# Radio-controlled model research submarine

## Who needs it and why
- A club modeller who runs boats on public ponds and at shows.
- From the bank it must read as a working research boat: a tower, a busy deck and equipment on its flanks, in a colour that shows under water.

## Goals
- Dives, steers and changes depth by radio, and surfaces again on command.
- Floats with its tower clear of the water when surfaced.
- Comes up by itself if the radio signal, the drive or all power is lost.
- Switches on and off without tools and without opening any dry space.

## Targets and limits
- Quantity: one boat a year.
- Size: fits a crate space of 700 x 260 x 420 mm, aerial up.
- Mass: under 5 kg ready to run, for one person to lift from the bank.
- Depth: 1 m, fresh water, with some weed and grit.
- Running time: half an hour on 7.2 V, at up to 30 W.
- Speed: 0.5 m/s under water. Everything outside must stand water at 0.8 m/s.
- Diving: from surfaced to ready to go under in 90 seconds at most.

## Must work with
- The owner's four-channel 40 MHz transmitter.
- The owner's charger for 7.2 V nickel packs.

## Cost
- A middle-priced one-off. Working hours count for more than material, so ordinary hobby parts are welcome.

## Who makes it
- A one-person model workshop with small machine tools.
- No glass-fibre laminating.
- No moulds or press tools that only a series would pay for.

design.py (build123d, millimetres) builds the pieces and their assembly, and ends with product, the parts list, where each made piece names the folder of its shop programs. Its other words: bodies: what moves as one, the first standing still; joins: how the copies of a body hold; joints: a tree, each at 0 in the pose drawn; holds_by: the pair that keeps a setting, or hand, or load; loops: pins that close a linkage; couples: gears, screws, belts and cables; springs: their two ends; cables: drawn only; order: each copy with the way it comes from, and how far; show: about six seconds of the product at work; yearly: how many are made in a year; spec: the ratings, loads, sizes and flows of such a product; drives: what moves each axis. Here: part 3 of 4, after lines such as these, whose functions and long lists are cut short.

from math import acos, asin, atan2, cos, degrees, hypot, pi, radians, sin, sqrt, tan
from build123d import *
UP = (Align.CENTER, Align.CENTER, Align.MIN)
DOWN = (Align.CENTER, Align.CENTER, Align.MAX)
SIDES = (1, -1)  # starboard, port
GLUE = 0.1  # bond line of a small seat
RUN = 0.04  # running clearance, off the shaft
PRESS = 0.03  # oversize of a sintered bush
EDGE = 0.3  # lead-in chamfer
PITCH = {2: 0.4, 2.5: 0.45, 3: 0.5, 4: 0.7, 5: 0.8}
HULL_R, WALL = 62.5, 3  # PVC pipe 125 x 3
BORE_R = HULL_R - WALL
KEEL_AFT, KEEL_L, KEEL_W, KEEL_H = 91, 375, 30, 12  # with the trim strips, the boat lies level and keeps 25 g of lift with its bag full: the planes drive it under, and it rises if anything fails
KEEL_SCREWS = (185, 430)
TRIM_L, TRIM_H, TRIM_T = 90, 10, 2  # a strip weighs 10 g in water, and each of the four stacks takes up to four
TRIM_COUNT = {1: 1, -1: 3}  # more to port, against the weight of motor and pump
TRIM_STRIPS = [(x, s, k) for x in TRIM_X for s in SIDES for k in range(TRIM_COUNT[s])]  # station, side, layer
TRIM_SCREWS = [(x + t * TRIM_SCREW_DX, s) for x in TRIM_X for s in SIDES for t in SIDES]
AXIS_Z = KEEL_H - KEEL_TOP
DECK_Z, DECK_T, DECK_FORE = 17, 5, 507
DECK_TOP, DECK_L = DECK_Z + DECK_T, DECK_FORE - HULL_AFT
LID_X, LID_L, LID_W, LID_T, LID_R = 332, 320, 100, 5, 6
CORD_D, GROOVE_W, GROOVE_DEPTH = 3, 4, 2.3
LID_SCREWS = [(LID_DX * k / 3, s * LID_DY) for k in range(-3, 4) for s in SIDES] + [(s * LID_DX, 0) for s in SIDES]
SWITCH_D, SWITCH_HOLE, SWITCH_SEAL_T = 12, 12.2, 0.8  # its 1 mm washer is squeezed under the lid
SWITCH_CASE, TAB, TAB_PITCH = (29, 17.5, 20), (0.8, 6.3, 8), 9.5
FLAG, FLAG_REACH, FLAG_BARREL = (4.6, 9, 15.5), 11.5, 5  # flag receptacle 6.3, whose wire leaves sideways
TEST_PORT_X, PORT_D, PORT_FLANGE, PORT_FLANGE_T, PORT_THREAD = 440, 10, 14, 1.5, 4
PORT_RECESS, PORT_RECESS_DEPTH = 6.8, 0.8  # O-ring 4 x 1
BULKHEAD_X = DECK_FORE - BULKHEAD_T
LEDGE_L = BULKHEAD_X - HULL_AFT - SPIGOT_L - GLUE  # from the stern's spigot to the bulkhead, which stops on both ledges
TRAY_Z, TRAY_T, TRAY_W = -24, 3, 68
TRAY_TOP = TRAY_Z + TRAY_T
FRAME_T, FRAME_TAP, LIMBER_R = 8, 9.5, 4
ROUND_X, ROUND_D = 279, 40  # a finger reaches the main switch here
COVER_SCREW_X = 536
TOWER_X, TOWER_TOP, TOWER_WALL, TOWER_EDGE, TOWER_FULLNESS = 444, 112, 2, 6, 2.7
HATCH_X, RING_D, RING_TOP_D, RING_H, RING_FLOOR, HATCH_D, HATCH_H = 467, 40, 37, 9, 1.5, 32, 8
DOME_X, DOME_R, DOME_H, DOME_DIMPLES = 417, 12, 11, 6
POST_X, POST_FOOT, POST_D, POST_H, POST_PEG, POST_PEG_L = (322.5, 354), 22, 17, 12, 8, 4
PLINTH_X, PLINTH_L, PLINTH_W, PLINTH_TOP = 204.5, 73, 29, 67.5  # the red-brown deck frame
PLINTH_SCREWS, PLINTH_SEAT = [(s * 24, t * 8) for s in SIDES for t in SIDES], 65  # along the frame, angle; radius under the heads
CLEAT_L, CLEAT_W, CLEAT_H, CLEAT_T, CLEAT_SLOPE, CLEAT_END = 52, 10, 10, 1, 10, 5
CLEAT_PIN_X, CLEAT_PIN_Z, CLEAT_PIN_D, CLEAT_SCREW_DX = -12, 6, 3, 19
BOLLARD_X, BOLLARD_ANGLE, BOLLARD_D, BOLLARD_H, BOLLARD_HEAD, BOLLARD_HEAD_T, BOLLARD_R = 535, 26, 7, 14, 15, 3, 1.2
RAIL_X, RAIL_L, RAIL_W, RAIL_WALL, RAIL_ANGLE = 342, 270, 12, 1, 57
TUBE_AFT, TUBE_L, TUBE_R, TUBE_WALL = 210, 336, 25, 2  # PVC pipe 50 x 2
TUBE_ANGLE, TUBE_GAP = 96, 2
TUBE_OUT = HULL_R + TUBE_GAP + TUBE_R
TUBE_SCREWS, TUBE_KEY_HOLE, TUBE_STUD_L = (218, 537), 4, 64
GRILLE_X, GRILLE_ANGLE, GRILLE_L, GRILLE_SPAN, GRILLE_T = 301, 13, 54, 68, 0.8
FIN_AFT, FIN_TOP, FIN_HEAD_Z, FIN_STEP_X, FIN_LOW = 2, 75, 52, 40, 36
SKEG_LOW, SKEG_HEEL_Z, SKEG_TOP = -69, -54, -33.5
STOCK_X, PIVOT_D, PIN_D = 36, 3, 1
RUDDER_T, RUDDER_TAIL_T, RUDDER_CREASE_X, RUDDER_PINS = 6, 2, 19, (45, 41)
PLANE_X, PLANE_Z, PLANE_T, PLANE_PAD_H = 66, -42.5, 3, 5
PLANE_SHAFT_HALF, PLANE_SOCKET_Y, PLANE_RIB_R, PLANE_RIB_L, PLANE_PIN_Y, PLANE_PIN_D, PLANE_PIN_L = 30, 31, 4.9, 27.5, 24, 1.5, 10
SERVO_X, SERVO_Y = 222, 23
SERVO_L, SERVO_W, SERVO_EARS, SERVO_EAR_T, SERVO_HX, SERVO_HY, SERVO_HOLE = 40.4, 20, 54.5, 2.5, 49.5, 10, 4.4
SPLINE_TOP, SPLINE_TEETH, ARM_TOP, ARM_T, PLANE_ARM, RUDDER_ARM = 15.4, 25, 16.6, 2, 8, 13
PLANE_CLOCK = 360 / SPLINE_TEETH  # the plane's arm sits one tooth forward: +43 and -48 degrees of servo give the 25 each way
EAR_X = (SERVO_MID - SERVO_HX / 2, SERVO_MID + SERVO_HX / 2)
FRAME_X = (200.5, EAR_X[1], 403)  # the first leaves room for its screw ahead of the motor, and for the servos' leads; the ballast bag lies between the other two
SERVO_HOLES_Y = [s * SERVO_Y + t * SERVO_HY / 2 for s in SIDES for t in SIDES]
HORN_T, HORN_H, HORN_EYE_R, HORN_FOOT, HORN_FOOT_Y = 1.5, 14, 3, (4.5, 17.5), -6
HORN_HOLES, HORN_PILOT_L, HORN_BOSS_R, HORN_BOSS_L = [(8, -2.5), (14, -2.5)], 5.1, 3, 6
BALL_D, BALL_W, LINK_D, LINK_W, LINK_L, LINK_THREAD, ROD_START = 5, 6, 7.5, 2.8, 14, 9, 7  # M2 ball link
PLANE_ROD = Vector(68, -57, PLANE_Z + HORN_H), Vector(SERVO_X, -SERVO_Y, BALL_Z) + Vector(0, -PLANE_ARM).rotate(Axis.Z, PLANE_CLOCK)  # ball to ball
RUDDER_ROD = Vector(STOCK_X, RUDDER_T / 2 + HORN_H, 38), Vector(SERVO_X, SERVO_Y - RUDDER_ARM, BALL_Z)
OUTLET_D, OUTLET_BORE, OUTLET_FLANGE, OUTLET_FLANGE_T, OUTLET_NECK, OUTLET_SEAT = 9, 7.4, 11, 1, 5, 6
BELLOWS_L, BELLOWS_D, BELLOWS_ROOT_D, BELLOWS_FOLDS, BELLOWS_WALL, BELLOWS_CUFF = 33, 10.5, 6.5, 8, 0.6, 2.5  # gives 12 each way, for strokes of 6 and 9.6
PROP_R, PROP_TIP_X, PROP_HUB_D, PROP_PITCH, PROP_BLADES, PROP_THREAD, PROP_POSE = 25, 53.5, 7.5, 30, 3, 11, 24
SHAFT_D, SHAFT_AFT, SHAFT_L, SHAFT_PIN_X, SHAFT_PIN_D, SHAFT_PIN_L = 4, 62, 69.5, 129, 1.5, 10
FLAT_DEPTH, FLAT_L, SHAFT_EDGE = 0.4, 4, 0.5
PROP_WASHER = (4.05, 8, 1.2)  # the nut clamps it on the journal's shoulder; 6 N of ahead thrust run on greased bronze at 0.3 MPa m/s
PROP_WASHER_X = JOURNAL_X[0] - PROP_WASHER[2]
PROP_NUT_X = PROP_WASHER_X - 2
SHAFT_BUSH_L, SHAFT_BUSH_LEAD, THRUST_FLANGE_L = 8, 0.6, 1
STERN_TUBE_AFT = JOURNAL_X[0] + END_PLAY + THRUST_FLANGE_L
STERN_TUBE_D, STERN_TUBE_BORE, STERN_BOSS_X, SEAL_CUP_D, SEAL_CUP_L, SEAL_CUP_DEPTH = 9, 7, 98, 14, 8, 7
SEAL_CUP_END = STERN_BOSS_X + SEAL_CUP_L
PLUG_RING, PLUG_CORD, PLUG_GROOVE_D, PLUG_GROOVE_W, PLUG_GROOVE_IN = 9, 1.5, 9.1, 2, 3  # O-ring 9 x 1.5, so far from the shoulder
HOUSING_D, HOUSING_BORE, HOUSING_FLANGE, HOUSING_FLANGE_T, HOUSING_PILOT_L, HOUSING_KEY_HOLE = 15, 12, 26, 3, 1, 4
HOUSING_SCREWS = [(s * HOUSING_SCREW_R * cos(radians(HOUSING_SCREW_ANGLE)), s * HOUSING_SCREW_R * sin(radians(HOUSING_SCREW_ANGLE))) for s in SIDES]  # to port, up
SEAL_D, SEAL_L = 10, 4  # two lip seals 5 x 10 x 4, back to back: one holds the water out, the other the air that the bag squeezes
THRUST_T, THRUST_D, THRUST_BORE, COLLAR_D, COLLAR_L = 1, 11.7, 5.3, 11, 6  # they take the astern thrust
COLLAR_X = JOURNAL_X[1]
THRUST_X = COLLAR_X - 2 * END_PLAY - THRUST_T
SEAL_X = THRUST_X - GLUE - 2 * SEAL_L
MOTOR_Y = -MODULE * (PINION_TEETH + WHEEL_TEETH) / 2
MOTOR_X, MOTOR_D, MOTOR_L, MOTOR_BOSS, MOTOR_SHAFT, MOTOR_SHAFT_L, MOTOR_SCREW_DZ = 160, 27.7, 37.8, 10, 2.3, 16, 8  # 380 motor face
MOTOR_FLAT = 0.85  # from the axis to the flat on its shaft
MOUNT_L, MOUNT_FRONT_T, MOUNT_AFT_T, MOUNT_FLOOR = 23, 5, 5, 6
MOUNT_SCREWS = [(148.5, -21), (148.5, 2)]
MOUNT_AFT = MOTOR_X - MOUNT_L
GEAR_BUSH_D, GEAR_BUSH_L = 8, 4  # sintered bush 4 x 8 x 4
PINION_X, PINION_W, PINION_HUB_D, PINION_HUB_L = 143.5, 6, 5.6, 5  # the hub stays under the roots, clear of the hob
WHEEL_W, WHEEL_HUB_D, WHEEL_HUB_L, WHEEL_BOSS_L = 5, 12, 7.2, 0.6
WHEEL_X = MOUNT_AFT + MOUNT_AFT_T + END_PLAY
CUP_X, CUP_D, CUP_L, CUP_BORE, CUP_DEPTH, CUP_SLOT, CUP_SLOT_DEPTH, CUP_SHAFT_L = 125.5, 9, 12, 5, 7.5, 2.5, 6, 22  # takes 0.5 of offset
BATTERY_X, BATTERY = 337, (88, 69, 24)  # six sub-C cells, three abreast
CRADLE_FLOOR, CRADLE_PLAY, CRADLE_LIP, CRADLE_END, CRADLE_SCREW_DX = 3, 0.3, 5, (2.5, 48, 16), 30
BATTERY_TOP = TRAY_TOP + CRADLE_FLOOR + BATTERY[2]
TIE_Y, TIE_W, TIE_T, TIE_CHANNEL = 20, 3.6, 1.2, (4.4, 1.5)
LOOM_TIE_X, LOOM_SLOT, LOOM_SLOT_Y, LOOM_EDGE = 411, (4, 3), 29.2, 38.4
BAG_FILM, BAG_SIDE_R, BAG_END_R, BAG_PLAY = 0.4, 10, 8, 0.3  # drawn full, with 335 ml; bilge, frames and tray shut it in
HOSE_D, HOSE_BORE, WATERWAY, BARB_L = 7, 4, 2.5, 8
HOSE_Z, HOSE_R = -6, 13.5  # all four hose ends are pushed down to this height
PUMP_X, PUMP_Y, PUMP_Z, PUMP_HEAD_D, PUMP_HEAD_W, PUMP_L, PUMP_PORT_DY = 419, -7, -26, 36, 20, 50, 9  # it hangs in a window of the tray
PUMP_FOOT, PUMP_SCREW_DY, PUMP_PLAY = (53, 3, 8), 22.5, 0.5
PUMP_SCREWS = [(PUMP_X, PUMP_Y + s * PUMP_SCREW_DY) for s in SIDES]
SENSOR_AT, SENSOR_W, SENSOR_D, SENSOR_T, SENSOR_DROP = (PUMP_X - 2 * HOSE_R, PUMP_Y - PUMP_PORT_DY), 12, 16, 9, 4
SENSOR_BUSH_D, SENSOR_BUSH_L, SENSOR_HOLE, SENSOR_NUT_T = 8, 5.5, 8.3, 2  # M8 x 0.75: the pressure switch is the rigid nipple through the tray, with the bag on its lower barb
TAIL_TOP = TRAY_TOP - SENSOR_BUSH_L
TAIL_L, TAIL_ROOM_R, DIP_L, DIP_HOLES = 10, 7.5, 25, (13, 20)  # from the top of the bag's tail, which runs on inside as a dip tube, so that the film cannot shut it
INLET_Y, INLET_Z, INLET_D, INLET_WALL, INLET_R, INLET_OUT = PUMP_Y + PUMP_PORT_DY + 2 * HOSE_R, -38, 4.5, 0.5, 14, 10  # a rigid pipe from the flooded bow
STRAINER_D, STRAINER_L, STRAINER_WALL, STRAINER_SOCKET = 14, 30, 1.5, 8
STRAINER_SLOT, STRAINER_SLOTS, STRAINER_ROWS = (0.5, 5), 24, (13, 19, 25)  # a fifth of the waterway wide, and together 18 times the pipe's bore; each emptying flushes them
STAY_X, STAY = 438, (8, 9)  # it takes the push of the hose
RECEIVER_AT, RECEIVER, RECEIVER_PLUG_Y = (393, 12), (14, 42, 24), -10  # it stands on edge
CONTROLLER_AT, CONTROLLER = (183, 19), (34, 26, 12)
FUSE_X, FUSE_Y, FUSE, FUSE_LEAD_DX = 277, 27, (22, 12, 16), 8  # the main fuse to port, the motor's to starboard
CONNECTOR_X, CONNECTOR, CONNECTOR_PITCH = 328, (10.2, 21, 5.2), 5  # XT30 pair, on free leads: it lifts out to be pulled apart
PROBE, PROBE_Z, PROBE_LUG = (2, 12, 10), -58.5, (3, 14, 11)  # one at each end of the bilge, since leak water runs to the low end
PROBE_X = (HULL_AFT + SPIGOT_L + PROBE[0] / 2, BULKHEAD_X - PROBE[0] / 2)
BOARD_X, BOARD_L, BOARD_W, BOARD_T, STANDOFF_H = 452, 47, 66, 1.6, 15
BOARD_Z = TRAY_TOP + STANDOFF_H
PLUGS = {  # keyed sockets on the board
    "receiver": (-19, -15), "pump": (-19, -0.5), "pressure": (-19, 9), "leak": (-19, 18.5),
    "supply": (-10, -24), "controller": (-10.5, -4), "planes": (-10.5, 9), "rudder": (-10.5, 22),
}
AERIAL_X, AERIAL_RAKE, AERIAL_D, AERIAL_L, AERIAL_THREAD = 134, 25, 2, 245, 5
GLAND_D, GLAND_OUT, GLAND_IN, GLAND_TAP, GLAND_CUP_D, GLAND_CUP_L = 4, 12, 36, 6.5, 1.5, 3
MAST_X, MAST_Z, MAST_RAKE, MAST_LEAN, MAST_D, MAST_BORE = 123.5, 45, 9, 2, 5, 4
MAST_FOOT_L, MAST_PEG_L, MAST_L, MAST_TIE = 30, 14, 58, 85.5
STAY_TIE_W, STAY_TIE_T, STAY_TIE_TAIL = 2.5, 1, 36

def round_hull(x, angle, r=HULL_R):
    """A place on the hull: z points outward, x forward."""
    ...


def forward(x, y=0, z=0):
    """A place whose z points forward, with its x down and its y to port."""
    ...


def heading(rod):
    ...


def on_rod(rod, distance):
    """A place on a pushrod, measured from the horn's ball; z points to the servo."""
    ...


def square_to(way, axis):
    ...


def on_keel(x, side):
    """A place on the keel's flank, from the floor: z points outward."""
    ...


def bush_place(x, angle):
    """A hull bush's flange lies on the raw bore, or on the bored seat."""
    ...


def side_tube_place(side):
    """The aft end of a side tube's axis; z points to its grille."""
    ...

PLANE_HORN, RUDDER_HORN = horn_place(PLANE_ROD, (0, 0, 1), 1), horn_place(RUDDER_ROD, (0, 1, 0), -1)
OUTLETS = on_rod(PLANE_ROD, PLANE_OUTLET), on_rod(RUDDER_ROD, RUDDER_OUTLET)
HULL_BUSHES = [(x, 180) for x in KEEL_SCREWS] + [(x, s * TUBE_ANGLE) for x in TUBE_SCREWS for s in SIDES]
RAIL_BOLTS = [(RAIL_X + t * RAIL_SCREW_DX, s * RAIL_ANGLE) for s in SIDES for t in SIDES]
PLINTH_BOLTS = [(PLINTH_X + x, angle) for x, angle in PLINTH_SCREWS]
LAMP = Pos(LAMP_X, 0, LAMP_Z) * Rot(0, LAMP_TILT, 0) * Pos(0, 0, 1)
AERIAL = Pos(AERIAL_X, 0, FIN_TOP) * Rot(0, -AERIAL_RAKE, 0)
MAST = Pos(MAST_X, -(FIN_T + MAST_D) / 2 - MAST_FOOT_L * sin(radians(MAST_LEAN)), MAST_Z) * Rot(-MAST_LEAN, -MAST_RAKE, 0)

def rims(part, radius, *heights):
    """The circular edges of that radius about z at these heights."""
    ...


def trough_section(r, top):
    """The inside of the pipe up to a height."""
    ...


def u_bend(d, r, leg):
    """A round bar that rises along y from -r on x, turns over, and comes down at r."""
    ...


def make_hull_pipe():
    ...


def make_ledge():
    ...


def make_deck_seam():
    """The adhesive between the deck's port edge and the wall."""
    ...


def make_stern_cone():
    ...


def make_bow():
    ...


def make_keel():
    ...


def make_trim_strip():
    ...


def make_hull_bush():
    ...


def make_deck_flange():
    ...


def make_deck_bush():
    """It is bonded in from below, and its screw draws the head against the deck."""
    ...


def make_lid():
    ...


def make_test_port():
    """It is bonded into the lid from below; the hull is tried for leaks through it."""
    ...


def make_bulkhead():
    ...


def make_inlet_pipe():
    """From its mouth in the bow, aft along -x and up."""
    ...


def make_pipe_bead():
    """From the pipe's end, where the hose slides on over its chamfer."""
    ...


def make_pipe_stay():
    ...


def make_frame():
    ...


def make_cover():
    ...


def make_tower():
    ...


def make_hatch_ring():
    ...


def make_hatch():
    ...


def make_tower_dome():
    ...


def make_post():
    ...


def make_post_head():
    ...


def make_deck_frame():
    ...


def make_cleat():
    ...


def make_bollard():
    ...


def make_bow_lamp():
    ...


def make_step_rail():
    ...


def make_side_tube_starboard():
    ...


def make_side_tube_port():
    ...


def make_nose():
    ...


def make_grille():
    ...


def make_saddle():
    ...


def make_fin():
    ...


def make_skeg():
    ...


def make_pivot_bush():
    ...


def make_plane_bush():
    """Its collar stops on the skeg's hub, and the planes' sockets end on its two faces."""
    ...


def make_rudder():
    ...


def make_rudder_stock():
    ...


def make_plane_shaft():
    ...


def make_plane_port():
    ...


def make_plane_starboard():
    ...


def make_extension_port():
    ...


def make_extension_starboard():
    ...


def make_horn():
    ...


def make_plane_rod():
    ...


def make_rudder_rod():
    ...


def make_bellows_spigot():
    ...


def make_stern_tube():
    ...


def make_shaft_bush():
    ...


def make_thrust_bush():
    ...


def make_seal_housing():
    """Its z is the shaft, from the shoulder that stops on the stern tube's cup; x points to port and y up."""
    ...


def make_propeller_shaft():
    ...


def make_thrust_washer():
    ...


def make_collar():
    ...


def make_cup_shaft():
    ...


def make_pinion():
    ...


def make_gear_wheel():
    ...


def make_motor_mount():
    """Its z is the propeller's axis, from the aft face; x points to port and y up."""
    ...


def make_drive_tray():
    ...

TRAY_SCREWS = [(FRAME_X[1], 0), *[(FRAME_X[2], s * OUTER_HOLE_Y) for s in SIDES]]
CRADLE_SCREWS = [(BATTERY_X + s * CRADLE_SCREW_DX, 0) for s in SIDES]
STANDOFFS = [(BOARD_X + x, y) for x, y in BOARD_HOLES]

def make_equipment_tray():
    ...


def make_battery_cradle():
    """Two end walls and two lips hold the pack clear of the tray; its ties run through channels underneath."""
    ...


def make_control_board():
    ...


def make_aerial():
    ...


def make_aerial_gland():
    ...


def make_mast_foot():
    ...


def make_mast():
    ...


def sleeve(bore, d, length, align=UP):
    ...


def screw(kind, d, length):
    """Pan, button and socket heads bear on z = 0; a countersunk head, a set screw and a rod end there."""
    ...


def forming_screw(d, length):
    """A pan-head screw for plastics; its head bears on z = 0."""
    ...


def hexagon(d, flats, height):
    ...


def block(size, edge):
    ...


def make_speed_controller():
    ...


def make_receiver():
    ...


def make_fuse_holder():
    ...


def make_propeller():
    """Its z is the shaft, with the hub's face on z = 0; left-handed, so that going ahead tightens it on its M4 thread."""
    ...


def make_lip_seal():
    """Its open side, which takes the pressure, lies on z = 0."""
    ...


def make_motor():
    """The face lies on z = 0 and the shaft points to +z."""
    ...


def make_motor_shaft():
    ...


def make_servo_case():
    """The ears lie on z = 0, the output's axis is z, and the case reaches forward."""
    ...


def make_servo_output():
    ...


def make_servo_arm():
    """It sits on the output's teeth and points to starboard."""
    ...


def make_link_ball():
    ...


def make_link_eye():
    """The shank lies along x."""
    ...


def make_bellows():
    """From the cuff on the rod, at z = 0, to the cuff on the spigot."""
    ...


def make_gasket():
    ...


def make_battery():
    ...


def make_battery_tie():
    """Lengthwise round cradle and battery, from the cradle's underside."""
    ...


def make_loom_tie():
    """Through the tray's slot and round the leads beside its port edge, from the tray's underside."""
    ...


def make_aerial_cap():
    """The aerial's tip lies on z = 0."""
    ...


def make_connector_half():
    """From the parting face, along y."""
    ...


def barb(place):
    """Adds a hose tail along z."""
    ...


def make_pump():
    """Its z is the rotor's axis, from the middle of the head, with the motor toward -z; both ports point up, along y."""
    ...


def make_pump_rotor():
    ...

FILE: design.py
def make_pressure_switch():
    """A tee in the hose, along z from the shoulder of its panel bush, with the diaphragm case to starboard."""
    height = HOSE_Z - TRAY_TOP
    with BuildPart() as switch:
        Box(SENSOR_W, SENSOR_W, height, align=UP)
        Cylinder(SENSOR_BUSH_D / 2, SENSOR_BUSH_L, align=DOWN)
        chamfer(rims(switch, SENSOR_BUSH_D / 2, -SENSOR_BUSH_L), EDGE)
        with Locations(Pos(0, -SENSOR_W / 2, height - SENSOR_DROP) * Rot(90, 0, 0)):
            Cylinder(SENSOR_D / 2, SENSOR_T, align=UP)
        barb(Pos(0, 0, height))
        barb(Pos(0, 0, -SENSOR_BUSH_L) * Rot(180, 0, 0))
        Hole(WATERWAY / 2)
    return switch.part


def make_hose():
    """An arch over x, with its ends on z = 0."""
    with BuildPart() as hose:
        with Locations(Rot(90, 0, 0)):
            add(u_bend(HOSE_D, HOSE_R, BARB_L))
            add(u_bend(HOSE_BORE, HOSE_R, BARB_L), mode=Mode.SUBTRACT)
    return hose.part


def make_strainer():
    """Along z, from the mouth of the socket that grips the inlet pipe."""
    width, length = STRAINER_SLOT
    with BuildPart() as strainer:
        Cylinder(STRAINER_D / 2, STRAINER_L, align=UP)
        chamfer(rims(strainer, STRAINER_D / 2, 0, STRAINER_L), 1)
        with Locations((0, 0, STRAINER_SOCKET + 1)):
            Cylinder(STRAINER_D / 2 - STRAINER_WALL, STRAINER_L - STRAINER_SOCKET - 1 - STRAINER_WALL, align=UP, mode=Mode.SUBTRACT)
        Hole(INLET_D / 2 - INLET_WALL, STRAINER_SOCKET + 2)
        Hole(INLET_D / 2 - 0.1, STRAINER_SOCKET)
        chamfer(rims(strainer, INLET_D / 2 - 0.1, 0), 2 * EDGE)
        with Locations(*[(0, 0, z) for z in STRAINER_ROWS]), PolarLocations((STRAINER_D - STRAINER_WALL) / 2, STRAINER_SLOTS):
            Box(2 * STRAINER_WALL, width, length, mode=Mode.SUBTRACT)
    return strainer.part


def make_hose_clip():
    """A spring band with its two ears toward x."""
    with BuildPart() as clip:
        Cylinder(3.8, 3, align=UP)
        with PolarLocations(4.7, 2, start_angle=-35, angular_range=140):
            Box(3.4, 0.6, 3, align=UP)
        Hole(6.4 / 2)
    return clip.part


def bag_body(wall):
    """The room in the bilge between the second and third frame; the film dips round the tail."""
    aft, fore = FRAME_X[1] + FRAME_T / 2 + BAG_PLAY + wall, FRAME_X[2] - FRAME_T / 2 - BAG_PLAY - wall
    with BuildPart() as body:
        with BuildSketch(Plane.YZ.offset(aft)) as section:
            add(trough_section(BORE_R - GLUE / 2 - wall, TRAY_Z - GLUE / 2 - wall))
            fillet([v for v in section.vertices() if abs(v.X) > TRAY_W / 2], BAG_SIDE_R - wall)
        extrude(amount=fore - aft)
        fillet([e for face in body.faces().filter_by(Axis.X) for e in face.edges()], BAG_END_R - wall)
        with BuildSketch(Plane.XY.offset(TAIL_TOP - TAIL_L - wall)), Locations(SENSOR_AT):
            SlotCenterPoint((BAG_END_R, 0), (0, 0), 2 * (TAIL_ROOM_R + wall))
        extrude(amount=2 * TAIL_L, mode=Mode.SUBTRACT)
    return body.part


def make_ballast_bag():
    with BuildPart() as bag:
        add(bag_body(0))
        add(bag_body(BAG_FILM), mode=Mode.SUBTRACT)
        with Locations((*SENSOR_AT, TAIL_TOP)):
            Cylinder(HOSE_D / 2, DIP_L, align=DOWN)
            Hole(HOSE_BORE / 2, DIP_L)
        with Locations(*[Pos(*SENSOR_AT, TAIL_TOP - depth) * Rot(90, 0, 0) for depth in DIP_HOLES]):
            Hole(WATERWAY / 2, HOSE_D / 2)
    return bag.part


TABS = [Pos(k * TAB_PITCH, 0, -SWITCH_CASE[2]) for k in (-1, 0)]  # run, battery


def make_switch_case():
    """The case's top lies on z = 0, behind the lid; the lever swings along x."""
    with BuildPart() as case:
        Box(*SWITCH_CASE, align=DOWN)
        Cylinder(SWITCH_D / 2, 12, align=UP)
        with Locations((0, 0, 12)):
            Hole(4.35, 9)
        with Locations(*TABS):
            Box(*TAB, align=DOWN)
    return case.part


def make_flag_terminal():
    """The tab's root lies on z = 0, and the wire leaves along y."""
    with BuildPart() as flag:
        Box(*FLAG, align=DOWN)
        with Locations((0, 0, -FLAG[2])):
            Box(FLAG[0], FLAG_REACH, FLAG_BARREL, align=(Align.CENTER, Align.MIN, Align.MIN))
        Box(TAB[0] - GLUE / 2, *TAB[1:], align=DOWN, mode=Mode.SUBTRACT)  # its springs grip the tab
    return flag.part


def make_lid_screw():
    """A button head with its washer forged on; it bears on z = 0."""
    with BuildPart() as part:
        add(screw("button", 3, 10))
        Cylinder(6.9 / 2, 0.4, align=UP)
    return part.part


def make_switch_lever():
    with BuildPart() as lever:
        with Locations(Rot(0, -13, 0)):
            Sphere(4.3)
            Cone(2, 3, 18.7, align=UP)
            with Locations((0, 0, 18.7)):
                Sphere(3)
    return lever.part


def make_stay_tie():
    """Round the mast, on z, and the aerial; its tail is left on."""
    aerial = (MAST * Pos(0, 0, MAST_TIE)).inverse() * AERIAL
    start, way = aerial.position, aerial.z_axis.direction
    x, y, _ = start - way * (start.Z / way.Z)
    with BuildPart() as tie:
        for grow, mode in ((STAY_TIE_T, Mode.ADD), (0, Mode.SUBTRACT)):
            with BuildSketch():
                Circle(MAST_D / 2 + grow)
                with Locations((x, y)):
                    SlotCenterToCenter(0.9, AERIAL_D + 0.05 + 2 * grow)
            extrude(amount=STAY_TIE_W / 2, both=True, mode=mode)
        with Locations((-MAST_D / 2 - 0.3, -0.5, 0)):
            Box(5, 4, 4.5, align=(Align.MAX, Align.CENTER, Align.CENTER))
        with Locations(Pos(-MAST_D / 2 - 4, -0.5, 0) * Rot(0, -17, 0)):
            Box(STAY_TIE_TAIL, STAY_TIE_T, STAY_TIE_W, align=(Align.MAX, Align.CENTER, Align.CENTER))
    return tie.part


# Assembly

BOAT = Pos(0, 0, AXIS_Z)
ACROSS = Plane.YZ.location  # z forward, x to port, y up
FLIP = Rot(180, 0, 0)
TO_PORT, TO_STARBOARD = Rot(-90, 0, 0), Rot(90, 0, 0)
LID_TOP = DECK_TOP + LID_T
SWITCH = Pos(ROUND_X, 0, DECK_TOP - SWITCH_SEAL_T) * Rot(0, 0, 90)
SWITCH_PIVOT = 7.8
MOTOR = Pos(MOTOR_X, MOTOR_Y, 0) * Rot(0, -90, 0)
SERVOS = [Pos(SERVO_X, -s * SERVO_Y, TRAY_TOP) for s in SIDES]
ARMS = [place * Rot(0, 0, turn) for place, turn in zip(SERVOS, (PLANE_CLOCK, 0))]
SERVO_EAR_HOLES = [Pos(x, y, TRAY_TOP + SERVO_EAR_T) for x in EAR_X for y in SERVO_HOLES_Y]
PUMP = Pos(PUMP_X, PUMP_Y, PUMP_Z) * Rot(0, 0, 180) * ACROSS
CONNECTOR_PLACE = Pos(CONNECTOR_X, 0, BATTERY_TOP) * Rot(0, 0, -90)
HORNS = PLANE_HORN, RUDDER_HORN
RODS = PLANE_ROD, RUDDER_ROD
BALLS = [  # the bolt's head is at +z: plane horn, plane servo, rudder horn, rudder servo
    place for horn, rod in zip(HORNS, RODS) for place in (horn * Pos(0, 0, HORN_H) * TO_STARBOARD, Pos(rod[1]))
]
BALL_GRIPS = [HORN_T, ARM_T] * 2
EYE_WAYS = [heading(rod) * s for rod in RODS for s in SIDES]
EYES = [Plane(ball.position, x_dir=way, z_dir=square_to(ball.z_axis.direction, way)).location for ball, way in zip(BALLS, EYE_WAYS)]
BELLOWS = [outlet * Pos(0, 0, -OUTLET_FLANGE_T - BELLOWS_L) for outlet in OUTLETS]
PIVOT_BUSHES = [Pos(STOCK_X, 0, FIN_TOP), Pos(STOCK_X, 0, FIN_HEAD_Z) * FLIP, Pos(STOCK_X, 0, SKEG_HEEL_Z)]
SET_SCREW_TOP = (SHAFT_D - RUN) / 2 - FLAT_DEPTH + 3
HOSE_CLIPS = [  # both ends of the outlet hose and both of the inlet hose, with the ears toward free room
    Pos(x, y, HOSE_Z + 0.5) * Rot(0, 0, turn) for x, y, turn in ((*SENSOR_AT, 0), (PUMP_X, PUMP_Y - PUMP_PORT_DY, -90), (PUMP_X, PUMP_Y + PUMP_PORT_DY, 180), (PUMP_X, INLET_Y, 180))
]
TUBE_SEAT = TUBE_OUT - sqrt((TUBE_R - TUBE_WALL) ** 2 - 2.75**2)  # where a socket head bears inside a side tube
POST_SEAT, RAIL_NUT_SEAT, PLINTH_NUT_SEAT = (sqrt(BORE_R**2 - r**2) for r in (2.8, 2.5, 2))  # where heads and nuts bear inside the cover

if __name__ == "__main__":
    frame, hull_bush, saddle, nose, grille, step_rail = make_frame(), make_hull_bush(), make_saddle(), make_nose(), make_grille(), make_step_rail()
    post, post_head, bollard, pivot_bush, deck_bush = make_post(), make_post_head(), make_bollard(), make_pivot_bush(), make_deck_bush()
    horn, spigot, bellows, link_ball, link_eye = make_horn(), make_bellows_spigot(), make_bellows(), make_link_ball(), make_link_eye()
    servo_case, servo_arm, battery_tie = make_servo_case(), make_servo_arm(), make_battery_tie()
    lid_screw, m3_washer, m3_nut, m2_nut = make_lid_screw(), sleeve(3.2, 7, 0.5), hexagon(3, 5.5, 2.4), hexagon(2, 4, 1.6)
    t2x5, m2x8, m2x10, m25x8_socket = forming_screw(2, 5), screw("pan", 2, 8), screw("socket", 2, 10), screw("socket", 2.5, 8)
    m25x6, m25x8, m25_washer, m25_nut, m3x10 = screw("pan", 2.5, 6), screw("pan", 2.5, 8), sleeve(2.7, 6, 0.5), hexagon(2.5, 5, 2), screw("pan", 3, 10)
    m3x6, m3x8, m3x12, m3x12_socket = screw("pan", 3, 6), screw("pan", 3, 8), screw("pan", 3, 12), screw("socket", 3, 12)
    keel_screw, mount_screw, set_screw = screw("countersunk", 3, 20), screw("countersunk", 3, 8), screw("set", 3, 3)
    spring_pin, gear_bush, standoff = sleeve(0.6, PIN_D, 6), sleeve(SHAFT_D, GEAR_BUSH_D + PRESS, GEAR_BUSH_L), hexagon(3, 5.5, STANDOFF_H)
    tube_stud, servo_output = screw("rod", 3, TUBE_STUD_L), make_servo_output()
    t2x6, plane_pin, loom_tie = forming_screw(2, 6), sleeve(0.9, PLANE_PIN_D, PLANE_PIN_L), make_loom_tie()
    trim_strip, trim_screw, cradle_screw = make_trim_strip(), screw("button", 3, 12), screw("countersunk", 3, 6)

    lip_seal, flag_terminal, probe, ledge, deck_seam = make_lip_seal(), make_flag_terminal(), block(PROBE, 0.5), make_ledge(), make_deck_seam()
    # Each clip squeezes its rubber by about a fifth; those on the bellows are plain rings
    hose_clip, bellows_clip, cuff_clip = make_hose_clip(), sleeve(10.3, 11.3, 2.5), sleeve(3.5, 4.5, 1.6)

    assembly = Compound(children=[
        BOAT * make_hull_pipe(),  # Hull pipe-1
        BOAT * make_stern_cone(),  # Stern cone-1
        BOAT * make_bow(),  # Bow-1
        BOAT * LAMP * make_bow_lamp(),  # Bow lamp-1
        BOAT * round_hull(COVER_SCREW_X, 0, BORE_R - 0.3) * sleeve(2, 3, 4, DOWN),  # Cover insert-1
        *[BOAT * Pos(x, 0, 0) * ACROSS * frame for x in FRAME_X],  # Frame
        *[BOAT * Pos(BULKHEAD_X - LEDGE_L / 2, 0, 0) * Rot(0, 0, 90 + s * 90) * ledge for s in SIDES],  # Ledge
        BOAT * Pos(BULKHEAD_X, 0, 0) * ACROSS * make_bulkhead(),  # Bulkhead-1
        BOAT * Pos(LID_X, 0, DECK_Z) * make_deck_flange(),  # Deck flange-1
        *[BOAT * Pos(DECK_FORE - DECK_L / 2, 0, DECK_Z) * Rot(0, 0, 90 + s * 90) * deck_seam for s in SIDES],  # Deck seam
        *[BOAT * bush_place(*spot) * hull_bush for spot in HULL_BUSHES],  # Hull bush
        Pos(KEEL_AFT, 0, 0) * make_keel(),  # Keel-1
        *[Pos(x, 0, 0) * FLIP * keel_screw for x in KEEL_SCREWS],  # Keel screw
        *[on_keel(x, s) * Pos(0, 0, k * TRIM_T) * trim_strip for x, s, k in TRIM_STRIPS],  # Trim strip
        *[on_keel(x, s) * Pos(0, 0, TRIM_COUNT[s] * TRIM_T) * trim_screw for x, s in TRIM_SCREWS],  # Trim screw

        *[BOAT * Pos(LID_X + x, y, DECK_Z) * deck_bush for x, y in LID_SCREWS],  # Deck bush
        BOAT * Pos(LID_X, 0, DECK_TOP - GROOVE_DEPTH / 2) * make_gasket(),  # Lid gasket-1
        BOAT * Pos(LID_X, 0, DECK_TOP) * make_lid(),  # Lid-1
        *[BOAT * Pos(LID_X + x, y, LID_TOP) * lid_screw for x, y in LID_SCREWS],  # Lid screw
        BOAT * Pos(TEST_PORT_X, 0, DECK_TOP) * make_test_port(),  # Test port-1
        BOAT * Pos(TEST_PORT_X, 0, LID_TOP - PORT_RECESS_DEPTH / 2) * Torus(PORT_THREAD / 2 + 0.5, 0.5),  # Test port ring-1
        BOAT * Pos(TEST_PORT_X, 0, LID_TOP) * screw("pan", PORT_THREAD, 6),  # Test port screw-1
        BOAT * SWITCH * make_switch_case(),  # Main switch-1
        BOAT * SWITCH * Pos(0, 0, SWITCH_PIVOT) * make_switch_lever(),  # Switch lever-1
        BOAT * SWITCH * sleeve(SWITCH_D, 17, 1),  # Switch sealing washer-1
        BOAT * SWITCH * Pos(0, 0, LID_T + SWITCH_SEAL_T) * hexagon(SWITCH_D, 14, 2.5),  # Switch nut-1
        *[BOAT * SWITCH * place * flag_terminal for place in TABS],  # Flag terminal

        BOAT * make_cover(),  # Cover-1
        BOAT * round_hull(COVER_SCREW_X, 0) * m2x8,  # Cover screw-1
        BOAT * make_tower(),  # Tower-1
        BOAT * Pos(HATCH_X, 0, TOWER_TOP) * make_hatch_ring(),  # Hatch ring-1
        BOAT * Pos(HATCH_X, 0, TOWER_TOP + RING_FLOOR) * make_hatch(),  # Hatch-1
        BOAT * Pos(HATCH_X, 0, TOWER_TOP - TOWER_WALL) * FLIP * m2x8,  # Hatch screw-1
        BOAT * Pos(DOME_X, 0, TOWER_TOP) * make_tower_dome(),  # Tower dome-1
        *[BOAT * round_hull(x, 0) * post for x in POST_X],  # Post
        *[BOAT * round_hull(x, 0, HULL_R + POST_H) * post_head for x in POST_X],  # Post head
        *[BOAT * round_hull(x, 0, POST_SEAT) * FLIP * m3x10 for x in POST_X],  # Post screw
        BOAT * Pos(PLINTH_X, 0, 0) * make_deck_frame(),  # Deck frame-1
        *[BOAT * round_hull(*spot, PLINTH_SEAT) * m2x8 for spot in PLINTH_BOLTS],  # Deck frame screw
        *[BOAT * round_hull(*spot, PLINTH_NUT_SEAT) * FLIP * m2_nut for spot in PLINTH_BOLTS],  # Deck frame nut
        BOAT * Pos(PLINTH_X, 0, PLINTH_TOP) * make_cleat(),  # Cleat-1
        *[BOAT * Pos(PLINTH_X + s * CLEAT_SCREW_DX, 0, PLINTH_TOP + CLEAT_T) * t2x5 for s in SIDES],  # Cleat screw
        BOAT * Pos(PLINTH_X + CLEAT_PIN_X, 6, PLINTH_TOP + CLEAT_PIN_Z) * TO_STARBOARD * sleeve(1.8, CLEAT_PIN_D, 12),  # Cleat pin-1
        *[BOAT * round_hull(BOLLARD_X, s * BOLLARD_ANGLE) * bollard for s in SIDES],  # Bollard
        *[BOAT * round_hull(RAIL_X, s * RAIL_ANGLE) * Rot(0, 0, 90 - s * 90) * step_rail for s in SIDES],  # Step rail
        *[BOAT * round_hull(*spot, HULL_R + RAIL_WALL) * m25x8 for spot in RAIL_BOLTS],  # Rail screw
        *[BOAT * round_hull(*spot, RAIL_NUT_SEAT) * FLIP * m25_nut for spot in RAIL_BOLTS],  # Rail nut

        BOAT * side_tube_place(1) * make_side_tube_starboard(),  # Side tube starboard-1
        BOAT * side_tube_place(-1) * make_side_tube_port(),  # Side tube port-1
        *[BOAT * side_tube_place(s) * Pos(GRILLE_X - TUBE_AFT, 0, 0) * grille for s in SIDES],  # Grille
        *[BOAT * round_hull(TUBE_AFT + TUBE_L, s * TUBE_ANGLE, TUBE_OUT) * forward(0) * nose for s in SIDES],  # Nose
        *[BOAT * round_hull(x, s * TUBE_ANGLE) * saddle for x in TUBE_SCREWS for s in SIDES],  # Saddle
        *[BOAT * round_hull(TUBE_SCREWS[0], s * TUBE_ANGLE, TUBE_SEAT) * m3x12_socket for s in SIDES],  # Tube screw
        *[BOAT * round_hull(TUBE_SCREWS[1], s * TUBE_ANGLE, TUBE_OUT + TUBE_R + 3) * tube_stud for s in SIDES],  # Tube stud
        *[BOAT * round_hull(TUBE_SCREWS[1], s * TUBE_ANGLE, TUBE_OUT + TUBE_R) * m3_nut for s in SIDES],  # Tube nut

        BOAT * make_fin(),  # Fin-1
        BOAT * make_skeg(),  # Skeg-1
        *[BOAT * place * pivot_bush for place in PIVOT_BUSHES],  # Pivot bush
        BOAT * Pos(PLANE_X, 0, PLANE_Z) * TO_PORT * make_plane_bush(),  # Plane bush-1
        BOAT * make_rudder(),  # Rudder-1
        BOAT * Pos(STOCK_X, 0, 0) * make_rudder_stock(),  # Rudder stock-1
        BOAT * Pos(PLANE_X, 0, PLANE_Z) * TO_PORT * make_plane_shaft(),  # Plane shaft-1
        BOAT * make_plane_starboard(),  # Plane starboard-1
        BOAT * make_plane_port(),  # Plane port-1
        BOAT * Pos(0, 0, PLANE_Z - PLANE_T) * make_extension_starboard(),  # Extension starboard-1
        BOAT * Pos(0, 0, PLANE_Z - PLANE_T) * make_extension_port(),  # Extension port-1
        *[BOAT * Pos(STOCK_X, RUDDER_T / 2, z) * TO_STARBOARD * spring_pin for z in RUDDER_PINS],  # Spring pin
        *[BOAT * Pos(PLANE_X, -s * PLANE_PIN_Y, PLANE_Z - PLANE_PIN_L / 2) * plane_pin for s in SIDES],  # Plane pin
        *[BOAT * place * horn for place in HORNS],  # Horn
        *[BOAT * place * Pos(x, y, HORN_T) * t2x6 for place in HORNS for x, y in HORN_HOLES],  # Horn screw
        *[BOAT * place * link_ball for place in BALLS],  # Link ball
        *[BOAT * place * link_eye for place in EYES],  # Link eye
        *[BOAT * place * Pos(0, 0, BALL_W / 2) * m2x10 for place in BALLS],  # Link bolt
        *[BOAT * place * Pos(0, 0, -BALL_W / 2 - grip) * FLIP * m2_nut for place, grip in zip(BALLS, BALL_GRIPS)],  # Link nut
        *[BOAT * place * forward(LINK_L) * m2_nut for place in EYES],  # Rod nut
        BOAT * on_rod(PLANE_ROD, ROD_START) * make_plane_rod(),  # Plane rod-1
        BOAT * on_rod(RUDDER_ROD, ROD_START) * make_rudder_rod(),  # Rudder rod-1
        *[BOAT * place * spigot for place in OUTLETS],  # Bellows spigot
        *[BOAT * place * bellows for place in BELLOWS],  # Bellows
        *[BOAT * place * Pos(0, 0, BELLOWS_L - 3.5) * bellows_clip for place in BELLOWS],  # Bellows clip
        *[BOAT * place * Pos(0, 0, 0.5) * cuff_clip for place in BELLOWS],  # Cuff clip
        *[BOAT * place * servo_case for place in SERVOS],  # Servo
        *[BOAT * place * servo_output for place in SERVOS],  # Servo output
        *[BOAT * place * servo_arm for place in ARMS],  # Servo arm
        *[BOAT * place * Pos(0, 0, ARM_TOP) * m3x6 for place in SERVOS],  # Arm screw
        *[BOAT * place * m3_washer for place in SERVO_EAR_HOLES],  # Servo washer
        *[BOAT * place * Pos(0, 0, 0.5) * m3x12 for place in SERVO_EAR_HOLES],  # Servo screw

        BOAT * forward(STERN_BOSS_X) * make_stern_tube(),  # Stern tube-1
        BOAT * forward(STERN_TUBE_AFT) * FLIP * make_thrust_bush(),  # Thrust bush-1
        BOAT * forward(SEAL_CUP_END - SEAL_CUP_DEPTH - SHAFT_BUSH_L) * make_shaft_bush(),  # Shaft bush-1
        BOAT * Pos(SEAL_CUP_END, 0, 0) * ACROSS * make_seal_housing(),  # Seal housing-1
        BOAT * forward(SEAL_CUP_END - PLUG_GROOVE_IN) * Torus((PLUG_RING + PLUG_CORD) / 2, PLUG_CORD / 2),  # Housing ring-1
        *[BOAT * Pos(MOUNT_AFT - HOUSING_FLANGE_T, y, z) * Rot(0, -90, 0) * m25x8_socket for y, z in HOUSING_SCREWS],  # Housing screw
        *[BOAT * place * lip_seal for place in (forward(SEAL_X), forward(SEAL_X + 2 * SEAL_L) * FLIP)],  # Lip seal
        BOAT * forward(SHAFT_AFT) * make_propeller_shaft(),  # Propeller shaft-1
        BOAT * forward(THRUST_X) * make_thrust_washer(),  # Thrust washer-1
        BOAT * forward(COLLAR_X) * make_collar(),  # Collar-1
        *[BOAT * Pos(x, 0, SET_SCREW_TOP) * set_screw for x in (COLLAR_X + COLLAR_L / 2, WHEEL_X + WHEEL_HUB_L / 2)],  # Set screw
        BOAT * Pos(SHAFT_PIN_X, 0, -SHAFT_PIN_L / 2) * sleeve(0.9, SHAFT_PIN_D, SHAFT_PIN_L),  # Drive pin-1
        BOAT * forward(PROP_WASHER_X) * sleeve(*PROP_WASHER),  # Propeller washer-1
        BOAT * forward(PROP_NUT_X) * hexagon(SHAFT_D, 7, 2),  # Propeller nut-1
        BOAT * forward(PROP_NUT_X) * Rot(0, 0, 180 - PROP_POSE) * make_propeller(),  # Propeller-1
        BOAT * Pos(0, 0, TRAY_Z) * make_drive_tray(),  # Drive tray-1
        BOAT * Pos(MOUNT_AFT, 0, 0) * ACROSS * make_motor_mount(),  # Motor mount-1
        *[BOAT * Pos(x, y, TRAY_Z) * FLIP * mount_screw for x, y in MOUNT_SCREWS],  # Mount screw
        *[BOAT * forward(x) * gear_bush for x in (MOUNT_AFT + HOUSING_PILOT_L, MOTOR_X - MOUNT_FRONT_T)],  # Gear bush
        BOAT * forward(CUP_X) * make_cup_shaft(),  # Cup shaft-1
        BOAT * forward(WHEEL_X) * make_gear_wheel(),  # Gear wheel-1
        BOAT * forward(PINION_X, MOTOR_Y) * make_pinion(),  # Pinion-1
        BOAT * Pos(PINION_X + PINION_HUB_L / 2, MOTOR_Y, MOTOR_FLAT + 3) * screw("set", 2, 3),  # Pinion screw-1
        BOAT * MOTOR * make_motor(),  # Motor-1
        BOAT * MOTOR * make_motor_shaft(),  # Motor shaft-1
        *[BOAT * MOTOR * Pos(s * MOTOR_SCREW_DZ, 0, MOUNT_FRONT_T) * m25x8_socket for s in SIDES],  # Motor screw
        BOAT * Pos(*CONTROLLER_AT, TRAY_TOP) * make_speed_controller(),  # Speed controller-1

        BOAT * Pos(0, 0, TRAY_Z) * make_equipment_tray(),  # Equipment tray-1
        BOAT * Pos(FRAME_X[0], 0, TRAY_TOP) * m3_washer,  # Tray washer-1
        *[BOAT * Pos(*spot) * m3x10 for spot in [(FRAME_X[0], 0, TRAY_TOP + 0.5), *[(x, y, TRAY_TOP) for x, y in TRAY_SCREWS]]],  # Tray screw
        BOAT * Pos(BATTERY_X, 0, TRAY_TOP) * make_battery_cradle(),  # Battery cradle-1
        *[BOAT * Pos(x, y, TRAY_TOP + CRADLE_FLOOR) * cradle_screw for x, y in CRADLE_SCREWS],  # Cradle screw
        BOAT * Pos(BATTERY_X, 0, BATTERY_TOP - BATTERY[2] / 2) * make_battery(),  # Battery-1
        *[BOAT * Pos(BATTERY_X, s * TIE_Y, TRAY_TOP) * battery_tie for s in SIDES],  # Battery tie
        *[BOAT * Pos(LOOM_TIE_X, 0, TRAY_Z) * Rot(0, 0, turn) * loom_tie for turn in (0, 180)],  # Loom tie
        BOAT * CONNECTOR_PLACE * make_connector_half(),  # Battery plug-1
        BOAT * CONNECTOR_PLACE * Rot(0, 0, 180) * make_connector_half(),  # Battery socket-1
        BOAT * Pos(FUSE_X, FUSE_Y, TRAY_TOP) * make_fuse_holder(),  # Fuse holder-1
        BOAT * Pos(FUSE_X, -FUSE_Y, TRAY_TOP) * make_fuse_holder(),  # Motor fuse-1
        BOAT * Pos(*RECEIVER_AT, TRAY_TOP) * make_receiver(),  # Receiver-1
        *[BOAT * Pos(x, 0, PROBE_Z) * probe for x in PROBE_X],  # Leak probe
        *[BOAT * Pos(x, y, TRAY_TOP) * standoff for x, y in STANDOFFS],  # Standoff
        *[BOAT * Pos(x, y, TRAY_Z) * FLIP * m3x8 for x, y in STANDOFFS],  # Standoff screw
        BOAT * Pos(BOARD_X, 0, BOARD_Z) * make_control_board(),  # Control board-1
        *[BOAT * Pos(x, y, BOARD_Z + BOARD_T) * m3x6 for x, y in STANDOFFS],  # Board screw
        BOAT * PUMP * make_pump(),  # Ballast pump-1
        BOAT * PUMP * make_pump_rotor(),  # Pump rotor-1
        *[BOAT * Pos(x, y, TRAY_TOP + PUMP_FOOT[1]) * m25_washer for x, y in PUMP_SCREWS],  # Pump washer
        *[BOAT * Pos(x, y, TRAY_TOP + PUMP_FOOT[1] + 0.5) * m25x6 for x, y in PUMP_SCREWS],  # Pump screw
        BOAT * Pos(DECK_FORE + INLET_OUT, INLET_Y, INLET_Z) * make_inlet_pipe(),  # Inlet pipe-1
        BOAT * Pos(PUMP_X, INLET_Y, HOSE_Z + BARB_L) * make_pipe_bead(),  # Pipe bead-1
        BOAT * forward(DECK_FORE + INLET_OUT - STRAINER_SOCKET, INLET_Y, INLET_Z) * make_strainer(),  # Strainer-1
        BOAT * Pos(STAY_X, 0, 0) * ACROSS * make_pipe_stay(),  # Pipe stay-1
        BOAT * Pos(PUMP_X, INLET_Y - HOSE_R, HOSE_Z) * Rot(0, 0, 90) * make_hose(),  # Inlet hose-1
        BOAT * Pos(PUMP_X - HOSE_R, SENSOR_AT[1], HOSE_Z) * make_hose(),  # Outlet hose-1
        *[BOAT * place * hose_clip for place in HOSE_CLIPS],  # Hose clip
        BOAT * Pos(*SENSOR_AT, TRAY_TOP) * make_pressure_switch(),  # Pressure switch-1
        BOAT * Pos(*SENSOR_AT, TRAY_Z) * FLIP * hexagon(SENSOR_BUSH_D, 10, SENSOR_NUT_T),  # Pressure switch nut-1
        BOAT * make_ballast_bag(),  # Ballast bag-1
        BOAT * Pos(*SENSOR_AT, TAIL_TOP - 0.5) * sleeve(6.4, 7.4, 3, DOWN),  # Bag clip-1

        BOAT * AERIAL * make_aerial_gland(),  # Aerial gland-1
        BOAT * AERIAL * Pos(0, 0, GLAND_OUT - AERIAL_THREAD) * make_aerial(),  # Aerial-1
        BOAT * AERIAL * Pos(0, 0, GLAND_OUT - AERIAL_THREAD + AERIAL_L) * make_aerial_cap(),  # Aerial cap-1
        BOAT * MAST * make_mast_foot(),  # Mast foot-1
        BOAT * MAST * Pos(0, 0, MAST_FOOT_L) * make_mast(),  # Mast-1
        BOAT * MAST * Pos(0, 0, MAST_TIE) * make_stay_tie(),  # Stay tie-1
    ])


# Product

YELLOW = "#e0d01c paint"
WHITE, BLACK, RED, GREY = "white plastic", "black plastic", "#d0202c plastic", "#a8b0b8 paint"
PVC, NYLON, BRASS, STAINLESS, ALUMINIUM = "PVC", "PA12", "brass C360", "stainless steel 303", "aluminium 5052-H32"


def made(name, material, finish):
    return {name: {"folder": name.lower().replace(" ", "_"), "material": material, "finish": finish}}


def bought(name, what, material, finish, grams, **more):
    return {name: {"bought": what, "material": material, "finish": finish, "grams": grams, **more}}


def standard(name, size, finish="stainless steel"):
    return {name: {"bought": size, "material": "stainless steel 304", "finish": finish}}


def thread(male, d, start, end, pitch=None):
    return {"male": male, "d": d, "pitch": pitch or PITCH[d], "from": start, "to": end}


def copies(name, count):
    return [f"{name}-{k + 1}" for k in range(count)]


def afloat(*point):
    """From heights above the hull's axis to heights above the floor."""
    return list(Vector(*point) + Vector(0, 0, AXIS_Z))


def outward(place, sense=1):
    return list(place.z_axis.direction * sense)


def put(names, way, travel):
    return {"put": [names] if isinstance(names, str) else names, "from": list(way), "travel": travel}


def put_by(names, *path):
    return {"put": [names] if isinstance(names, str) else names, "path": [list(move) for move in path]}


def group(name, first, *steps):
    return {"group": name, "steps": [{"put": [first] if isinstance(first, str) else first}, *steps]}


def lead(d, colour, start, *points, end):
    """A cable through points in the hull; it leaves along start and arrives along end."""
    spots = [Vector(p) for p in points]
    ways = [Vector(start), *[(b - p).normalized() * (p - a).length + (p - a).normalized() * (b - p).length for a, p, b in zip(spots, spots[1:], spots[2:])], Vector(end)]
    ways = [b - p if (b - p).length > 60 else p - a if (p - a).length > 60 else w for a, p, b, w in zip([spots[0], *spots], spots, [*spots[1:], spots[-1]], ways)]
    return {"d": d, "finish": f"{colour} plastic", "through": [["hull", afloat(p), list(w.normalized())] for p, w in zip(spots, ways)]}


def plug(name, across=0):
    """The last two points of a lead that drops into its socket on the board."""
    x, y = PLUGS[name]
    return [(BOARD_X + x, y + across, BOARD_Z + BOARD_T + height) for height in (10, 0)]


ABOVE, BELOW, AFT, FORE, PORT, STARBOARD = (0, 0, 1), (0, 0, -1), (-1, 0, 0), (1, 0, 0), (0, 1, 0), (0, -1, 0)
MOTOR_NAME = "small brushed DC motor 380, 7.2 V, 16400 rpm, 0.012 N m at 3.3 A, flatted shaft, with suppression capacitors"
SERVO_NAME = "steering servo 40 x 20, 5 V 1 A, 0.4 N m, 60 degrees each way, with three-core lead and plug"
PUMP_NAME = "roller pump with gear motor, 7.2 V 0.7 A, 300 rpm, 360 ml/min, with suppression capacitors"
CONNECTOR_NAME = "connector pair XT30, keyed, 15 A"
SWITCH_NAME = "sealed toggle switch M12, IP68, on-off, 10 A"
LINK_NAME = "metal ball link M2, 5 mm ball"
PLANE_WAY, RUDDER_WAY = heading(PLANE_ROD), heading(RUDDER_ROD)
TUBE_WAYS = [outward(round_hull(0, s * TUBE_ANGLE)) for s in SIDES]
HULL_BUSH_STEPS = [put(f"Hull bush-{k + 1}", outward(round_hull(*spot), -1), 35) for k, spot in enumerate(HULL_BUSHES)]  # the last two follow the bulkhead
SIDE_NAMES = ("starboard", "port")

pieces = {
    **made("Hull pipe", PVC, YELLOW), **made("Stern cone", NYLON, YELLOW), **made("Bow", NYLON, YELLOW),
    **made("Frame", PVC, "grey plastic"), **made("Bulkhead", PVC, "grey plastic"), **made("Deck flange", PVC, "dark grey plastic"),
    **made("Lid", "acrylic", "clear"), **made("Test port", BRASS, "brass"), **made("Hull bush", BRASS, "brass"), **made("Keel", "mild steel S235", "light grey paint"),
    **made("Cover", "ABS", YELLOW), **made("Tower", NYLON, YELLOW), **made("Tower dome", NYLON, GREY),
    **made("Hatch ring", "aluminium 6061-T6", "aluminium"), **made("Hatch", PVC, RED), **made("Bow lamp", "acrylic", RED),
    **made("Post", PVC, WHITE), **made("Post head", PVC, BLACK), **made("Bollard", PVC, WHITE), **made("Step rail", PVC, BLACK),
    **made("Deck frame", NYLON, "#a8483a paint"), **made("Cleat", "aluminium 6061-T6", "aluminium"),
    **made("Side tube starboard", PVC, YELLOW), **made("Side tube port", PVC, YELLOW), **made("Nose", NYLON, "#b81840 paint"),
    **made("Grille", ALUMINIUM, "aluminium"), **made("Saddle", NYLON, YELLOW),
    **made("Fin", NYLON, YELLOW), **made("Skeg", NYLON, YELLOW), **made("Rudder", NYLON, YELLOW),
    **made("Plane starboard", NYLON, YELLOW), **made("Plane port", NYLON, YELLOW),
    **made("Extension starboard", "ABS", YELLOW), **made("Extension port", "ABS", YELLOW),
    **made("Pivot bush", "phosphor bronze", "bronze"), **made("Plane bush", "phosphor bronze", "bronze"),
    **made("Rudder stock", "stainless steel 420", "stainless steel"), **made("Plane shaft", "stainless steel 420", "stainless steel"),
    **made("Horn", "brass C260", YELLOW), **made("Bellows spigot", BRASS, "brass"),
    **made("Plane rod", "stainless steel 304", "stainless steel"), **made("Rudder rod", "stainless steel 304", "stainless steel"),
    **made("Stern tube", BRASS, "brass"), **made("Shaft bush", "phosphor bronze", "bronze"), **made("Propeller shaft", STAINLESS, "stainless steel"),
    **made("Thrust washer", "acetal (POM)", WHITE), **made("Collar", BRASS, "brass"), **made("Cup shaft", STAINLESS, "stainless steel"),
    **made("Gear wheel", BRASS, "brass"), **made("Pinion", STAINLESS, "stainless steel"), **made("Motor mount", "aluminium 6061-T6", "aluminium"),
    **made("Drive tray", ALUMINIUM, "aluminium"), **made("Equipment tray", ALUMINIUM, "aluminium"), **made("Control board", "FR4", "green plastic"),
    **made("Aerial", "brass C260", "#c8a878 paint"), **made("Aerial gland", BRASS, YELLOW),
    **made("Mast foot", "aluminium 7075-T6", YELLOW), **made("Mast", "aluminium 6061-T6", "#e04a2c paint"),
    **made("Deck bush", BRASS, "brass"), **made("Trim strip", "stainless steel 304", "stainless steel"), **made("Battery cradle", NYLON, WHITE),
    **made("Thrust bush", "phosphor bronze", "bronze"), **made("Seal housing", "acetal (POM)", BLACK), **made("Inlet pipe", "brass C260", "brass"), **made("Pipe stay", NYLON, WHITE),
    **made("Ledge", PVC, "grey plastic"), **made("Pipe bead", BRASS, "brass"),

    **bought("Propeller", "model boat propeller 50 x 30, three blades, left-handed, M4 brass insert", "PA6-GF30", BLACK, 2, threads=[thread(False, 4, [0, 0, 0], [0, 0, -PROP_THREAD])]),
    **bought("Motor", MOTOR_NAME, "steel", "zinc steel", 70, threads=[thread(False, 2.5, [s * MOTOR_SCREW_DZ, 0, 0], [s * MOTOR_SCREW_DZ, 0, -4]) for s in SIDES]),
    **bought("Motor shaft", MOTOR_NAME, "steel", "steel", 0.5),
    **bought("Servo", SERVO_NAME, "PA6-GF30", BLACK, 39),
    **bought("Servo output", SERVO_NAME, "brass", "brass", 1.2, threads=[thread(False, 3, [0, 0, SPLINE_TOP], [0, 0, SPLINE_TOP - 5.5])]),
    **bought("Servo arm", "single horn for a 25-tooth spline", "acetal (POM)", WHITE, 0.5),

    **bought("Ballast pump", PUMP_NAME, "PA6-GF30", "#3060a8 plastic", 115), **bought("Pump rotor", PUMP_NAME, "acetal (POM)", WHITE, 3),
    **bought("Link ball", LINK_NAME, "brass", "nickel plated", 0.5),
    **bought("Link eye", LINK_NAME, "stainless steel 303", "stainless steel", 1.3, threads=[thread(False, 2, [LINK_L, 0, 0], [LINK_L - LINK_THREAD + 0.5, 0, 0])]),
    **bought("Bellows", "pushrod bellows 33 x 10, for 2 mm rod", "rubber EPDM", "black rubber", 0.9),
    **bought("Bellows clip", "ear clip 10.5, stainless", "stainless steel 304", "blackened steel", 0.3),
    **bought("Cuff clip", "crimp clip 3.5, stainless", "stainless steel 304", "blackened steel", 0.08),
    **bought("Aerial cap", "end cap for 2 mm rod", "rubber EPDM", "black rubber", 0.2),
    **bought("Lip seal", "rotary shaft seal 5 x 10 x 4, NBR", "rubber NBR", "black rubber", 0.4),
    **bought("Gear bush", "sintered bronze bush 4 x 8 x 4", "sintered bronze", "bronze", 1),
    **bought("Deck seam", "two-part methacrylate resin, a gap-filling adhesive for PVC, 2 ml from the cartridge", "methacrylate resin", "#d8d4c8 plastic", 1.7),
    **bought("Lid gasket", "O-ring of 3 mm silicone cord, 735 long", "silicone", "#c04830 rubber", 6),
    **bought("Battery", "NiMH battery pack, six sub-C cells, 7.2 V 2.4 Ah", "steel in shrink sleeve", "#2858b0 plastic", 330),
    **bought("Battery tie", "releasable cable tie 3.6 x 300, nylon", "PA6", WHITE, 1.5, flexible=True),
    **bought("Stay tie", "cable tie 2.5 x 100, nylon", "PA6", BLACK, 0.3, flexible=True),
    **bought("Loom tie", "releasable cable tie 2.5 x 100, nylon", "PA6", WHITE, 0.2, flexible=True),
    **bought("Battery plug", CONNECTOR_NAME, "PA6", "#e8c020 plastic", 1), **bought("Battery socket", CONNECTOR_NAME, "PA6", "#e8c020 plastic", 1),
    **bought("Fuse holder", "blade fuse holder with 10 A fuse", "PA6", "#e07020 plastic", 8),
    **bought("Motor fuse", "blade fuse holder with 5 A fuse", "PA6", "#e07020 plastic", 8),
    **bought("Flag terminal", "insulated flag receptacle 6.3 x 0.8, 15 A", "PA6", "#3060a8 plastic", 1.2),
    **bought("Lid screw", "flanged button screw M3 x 10, stainless", "stainless steel 304", "stainless steel", 0.85, threads=[thread(True, 3, [0, 0, 0], [0, 0, -10])]),
    **bought("Main switch", SWITCH_NAME, "bakelite", BLACK, 20, threads=[thread(True, SWITCH_D, [0, 0, 0.5], [0, 0, 12], 1)]),
    **bought("Switch lever", SWITCH_NAME, "brass", "chrome", 5.5),
    **bought("Switch nut", "panel nut M12 x 1", "brass", "nickel plated", 1.2, threads=[thread(False, SWITCH_D, [0, 0, 0], [0, 0, 2.5], 1)]),
    **bought("Pressure switch nut", "thin panel nut M8x0.75, hexagon 10, 2 thick, brass", "brass", "nickel plated", 0.6, threads=[thread(False, SENSOR_BUSH_D, [0, 0, 0], [0, 0, SENSOR_NUT_T], 0.75)]),
    **bought("Switch sealing washer", "sealing washer 12 x 17 x 1, EPDM", "rubber EPDM", "black rubber", 0.2),
    **bought("Receiver", "radio receiver 40 MHz, four channels, 5 V", "ABS", BLACK, 18),
    **bought("Speed controller", "reversing speed controller for brushed motors, 7.2 V 20 A, soft start, current limit set to 3.5 A, with plug-in leads", "aluminium", "#c03028 paint", 22),
    **bought("Leak probe", "water probe, two gold contacts", "FR4", "green plastic", 0.5),
    **bought("Pressure switch", "in-line pressure switch 0.1 bar, 4 mm hose, with panel bush M8 x 0.75", "PBT-GF30", WHITE, 7, threads=[
        thread(True, SENSOR_BUSH_D, [0, 0, -0.5], [0, 0, -SENSOR_BUSH_L], 0.75),
    ]),
    **bought("Ballast bag", "ballast bag 335 ml of welded film, with hose tail and dip tube", "TPE", "#dce4e8 rubber", 16, flexible=True),
    **bought("Bag clip", "smooth crimp clip 6.5, stainless", "stainless steel 304", "stainless steel", 0.25),
    **bought("Strainer", "push-on suction strainer 14 x 30, 0.5 mm slots, for 4.5 mm pipe", "TPE", BLACK, 2.5),
    **bought("Inlet hose", "silicone hose 7 x 4, 58 long", "silicone", "#dce4e8 rubber", 1.8),
    **bought("Outlet hose", "silicone hose 7 x 4, 58 long", "silicone", "#dce4e8 rubber", 1.8),
    **bought("Hose clip", "spring hose clip 7", "stainless steel 304", "stainless steel", 0.3),
    **bought("Standoff", "brass pillar M3 x 15, hexagon 5.5, tapped through", "brass", "brass", 2.5, threads=[thread(False, 3, [0, 0, 0], [0, 0, STANDOFF_H])]),
    **bought("Spring pin", "spring pin ISO8752 1 x 6, stainless", "stainless steel 304", "stainless steel", 0.03),
    **bought("Drive pin", "spring pin ISO8752 1.5 x 10, stainless", "stainless steel 304", "stainless steel", 0.09),
    **bought("Plane pin", "spring pin ISO8752 1.5 x 10, stainless", "stainless steel 304", "stainless steel", 0.09),
    **bought("Cleat pin", "spring pin ISO8752 3 x 12, stainless", "stainless steel 304", "stainless steel", 0.4),
    **bought("Propeller washer", "hardened shim ring DIN 988, 4 x 8 x 1.2, stainless", "stainless steel 420", "stainless steel", 0.35),
    "Test port ring": {"bought": "ORING 4x1", "material": "rubber NBR"}, "Housing ring": {"bought": "ORING 9x1.5", "material": "rubber NBR"}, "Cover insert": {"bought": "INSERT M2x4"},
    **standard("Keel screw", "ISO10642 M3x20"), **standard("Mount screw", "ISO10642 M3x8"), **standard("Set screw", "ISO4026 M3x3"), **standard("Pinion screw", "ISO4026 M2x3"),
    **standard("Trim screw", "ISO7380 M3x12"), **standard("Cradle screw", "ISO10642 M3x6"), **standard("Housing screw", "ISO4762 M2.5x8"), **standard("Tray washer", "ISO7089 M3"),
    **standard("Test port screw", "ISO7045 M4x6"), **standard("Cover screw", "ISO7045 M2x8", "blackened steel"),
    **standard("Hatch screw", "ISO7045 M2x8"), **standard("Post screw", "ISO7045 M3x10"), **standard("Rail screw", "ISO7045 M2.5x8"), **standard("Rail nut", "ISO4032 M2.5"),
    **standard("Deck frame screw", "ISO7045 M2x8", "blackened steel"), **standard("Deck frame nut", "ISO4032 M2"), **standard("Cleat screw", "TAPPING 2x5"),
    **standard("Tube screw", "ISO4762 M3x12"), **standard("Tube stud", f"ROD M3x{TUBE_STUD_L}"), **standard("Tube nut", "ISO4032 M3"),
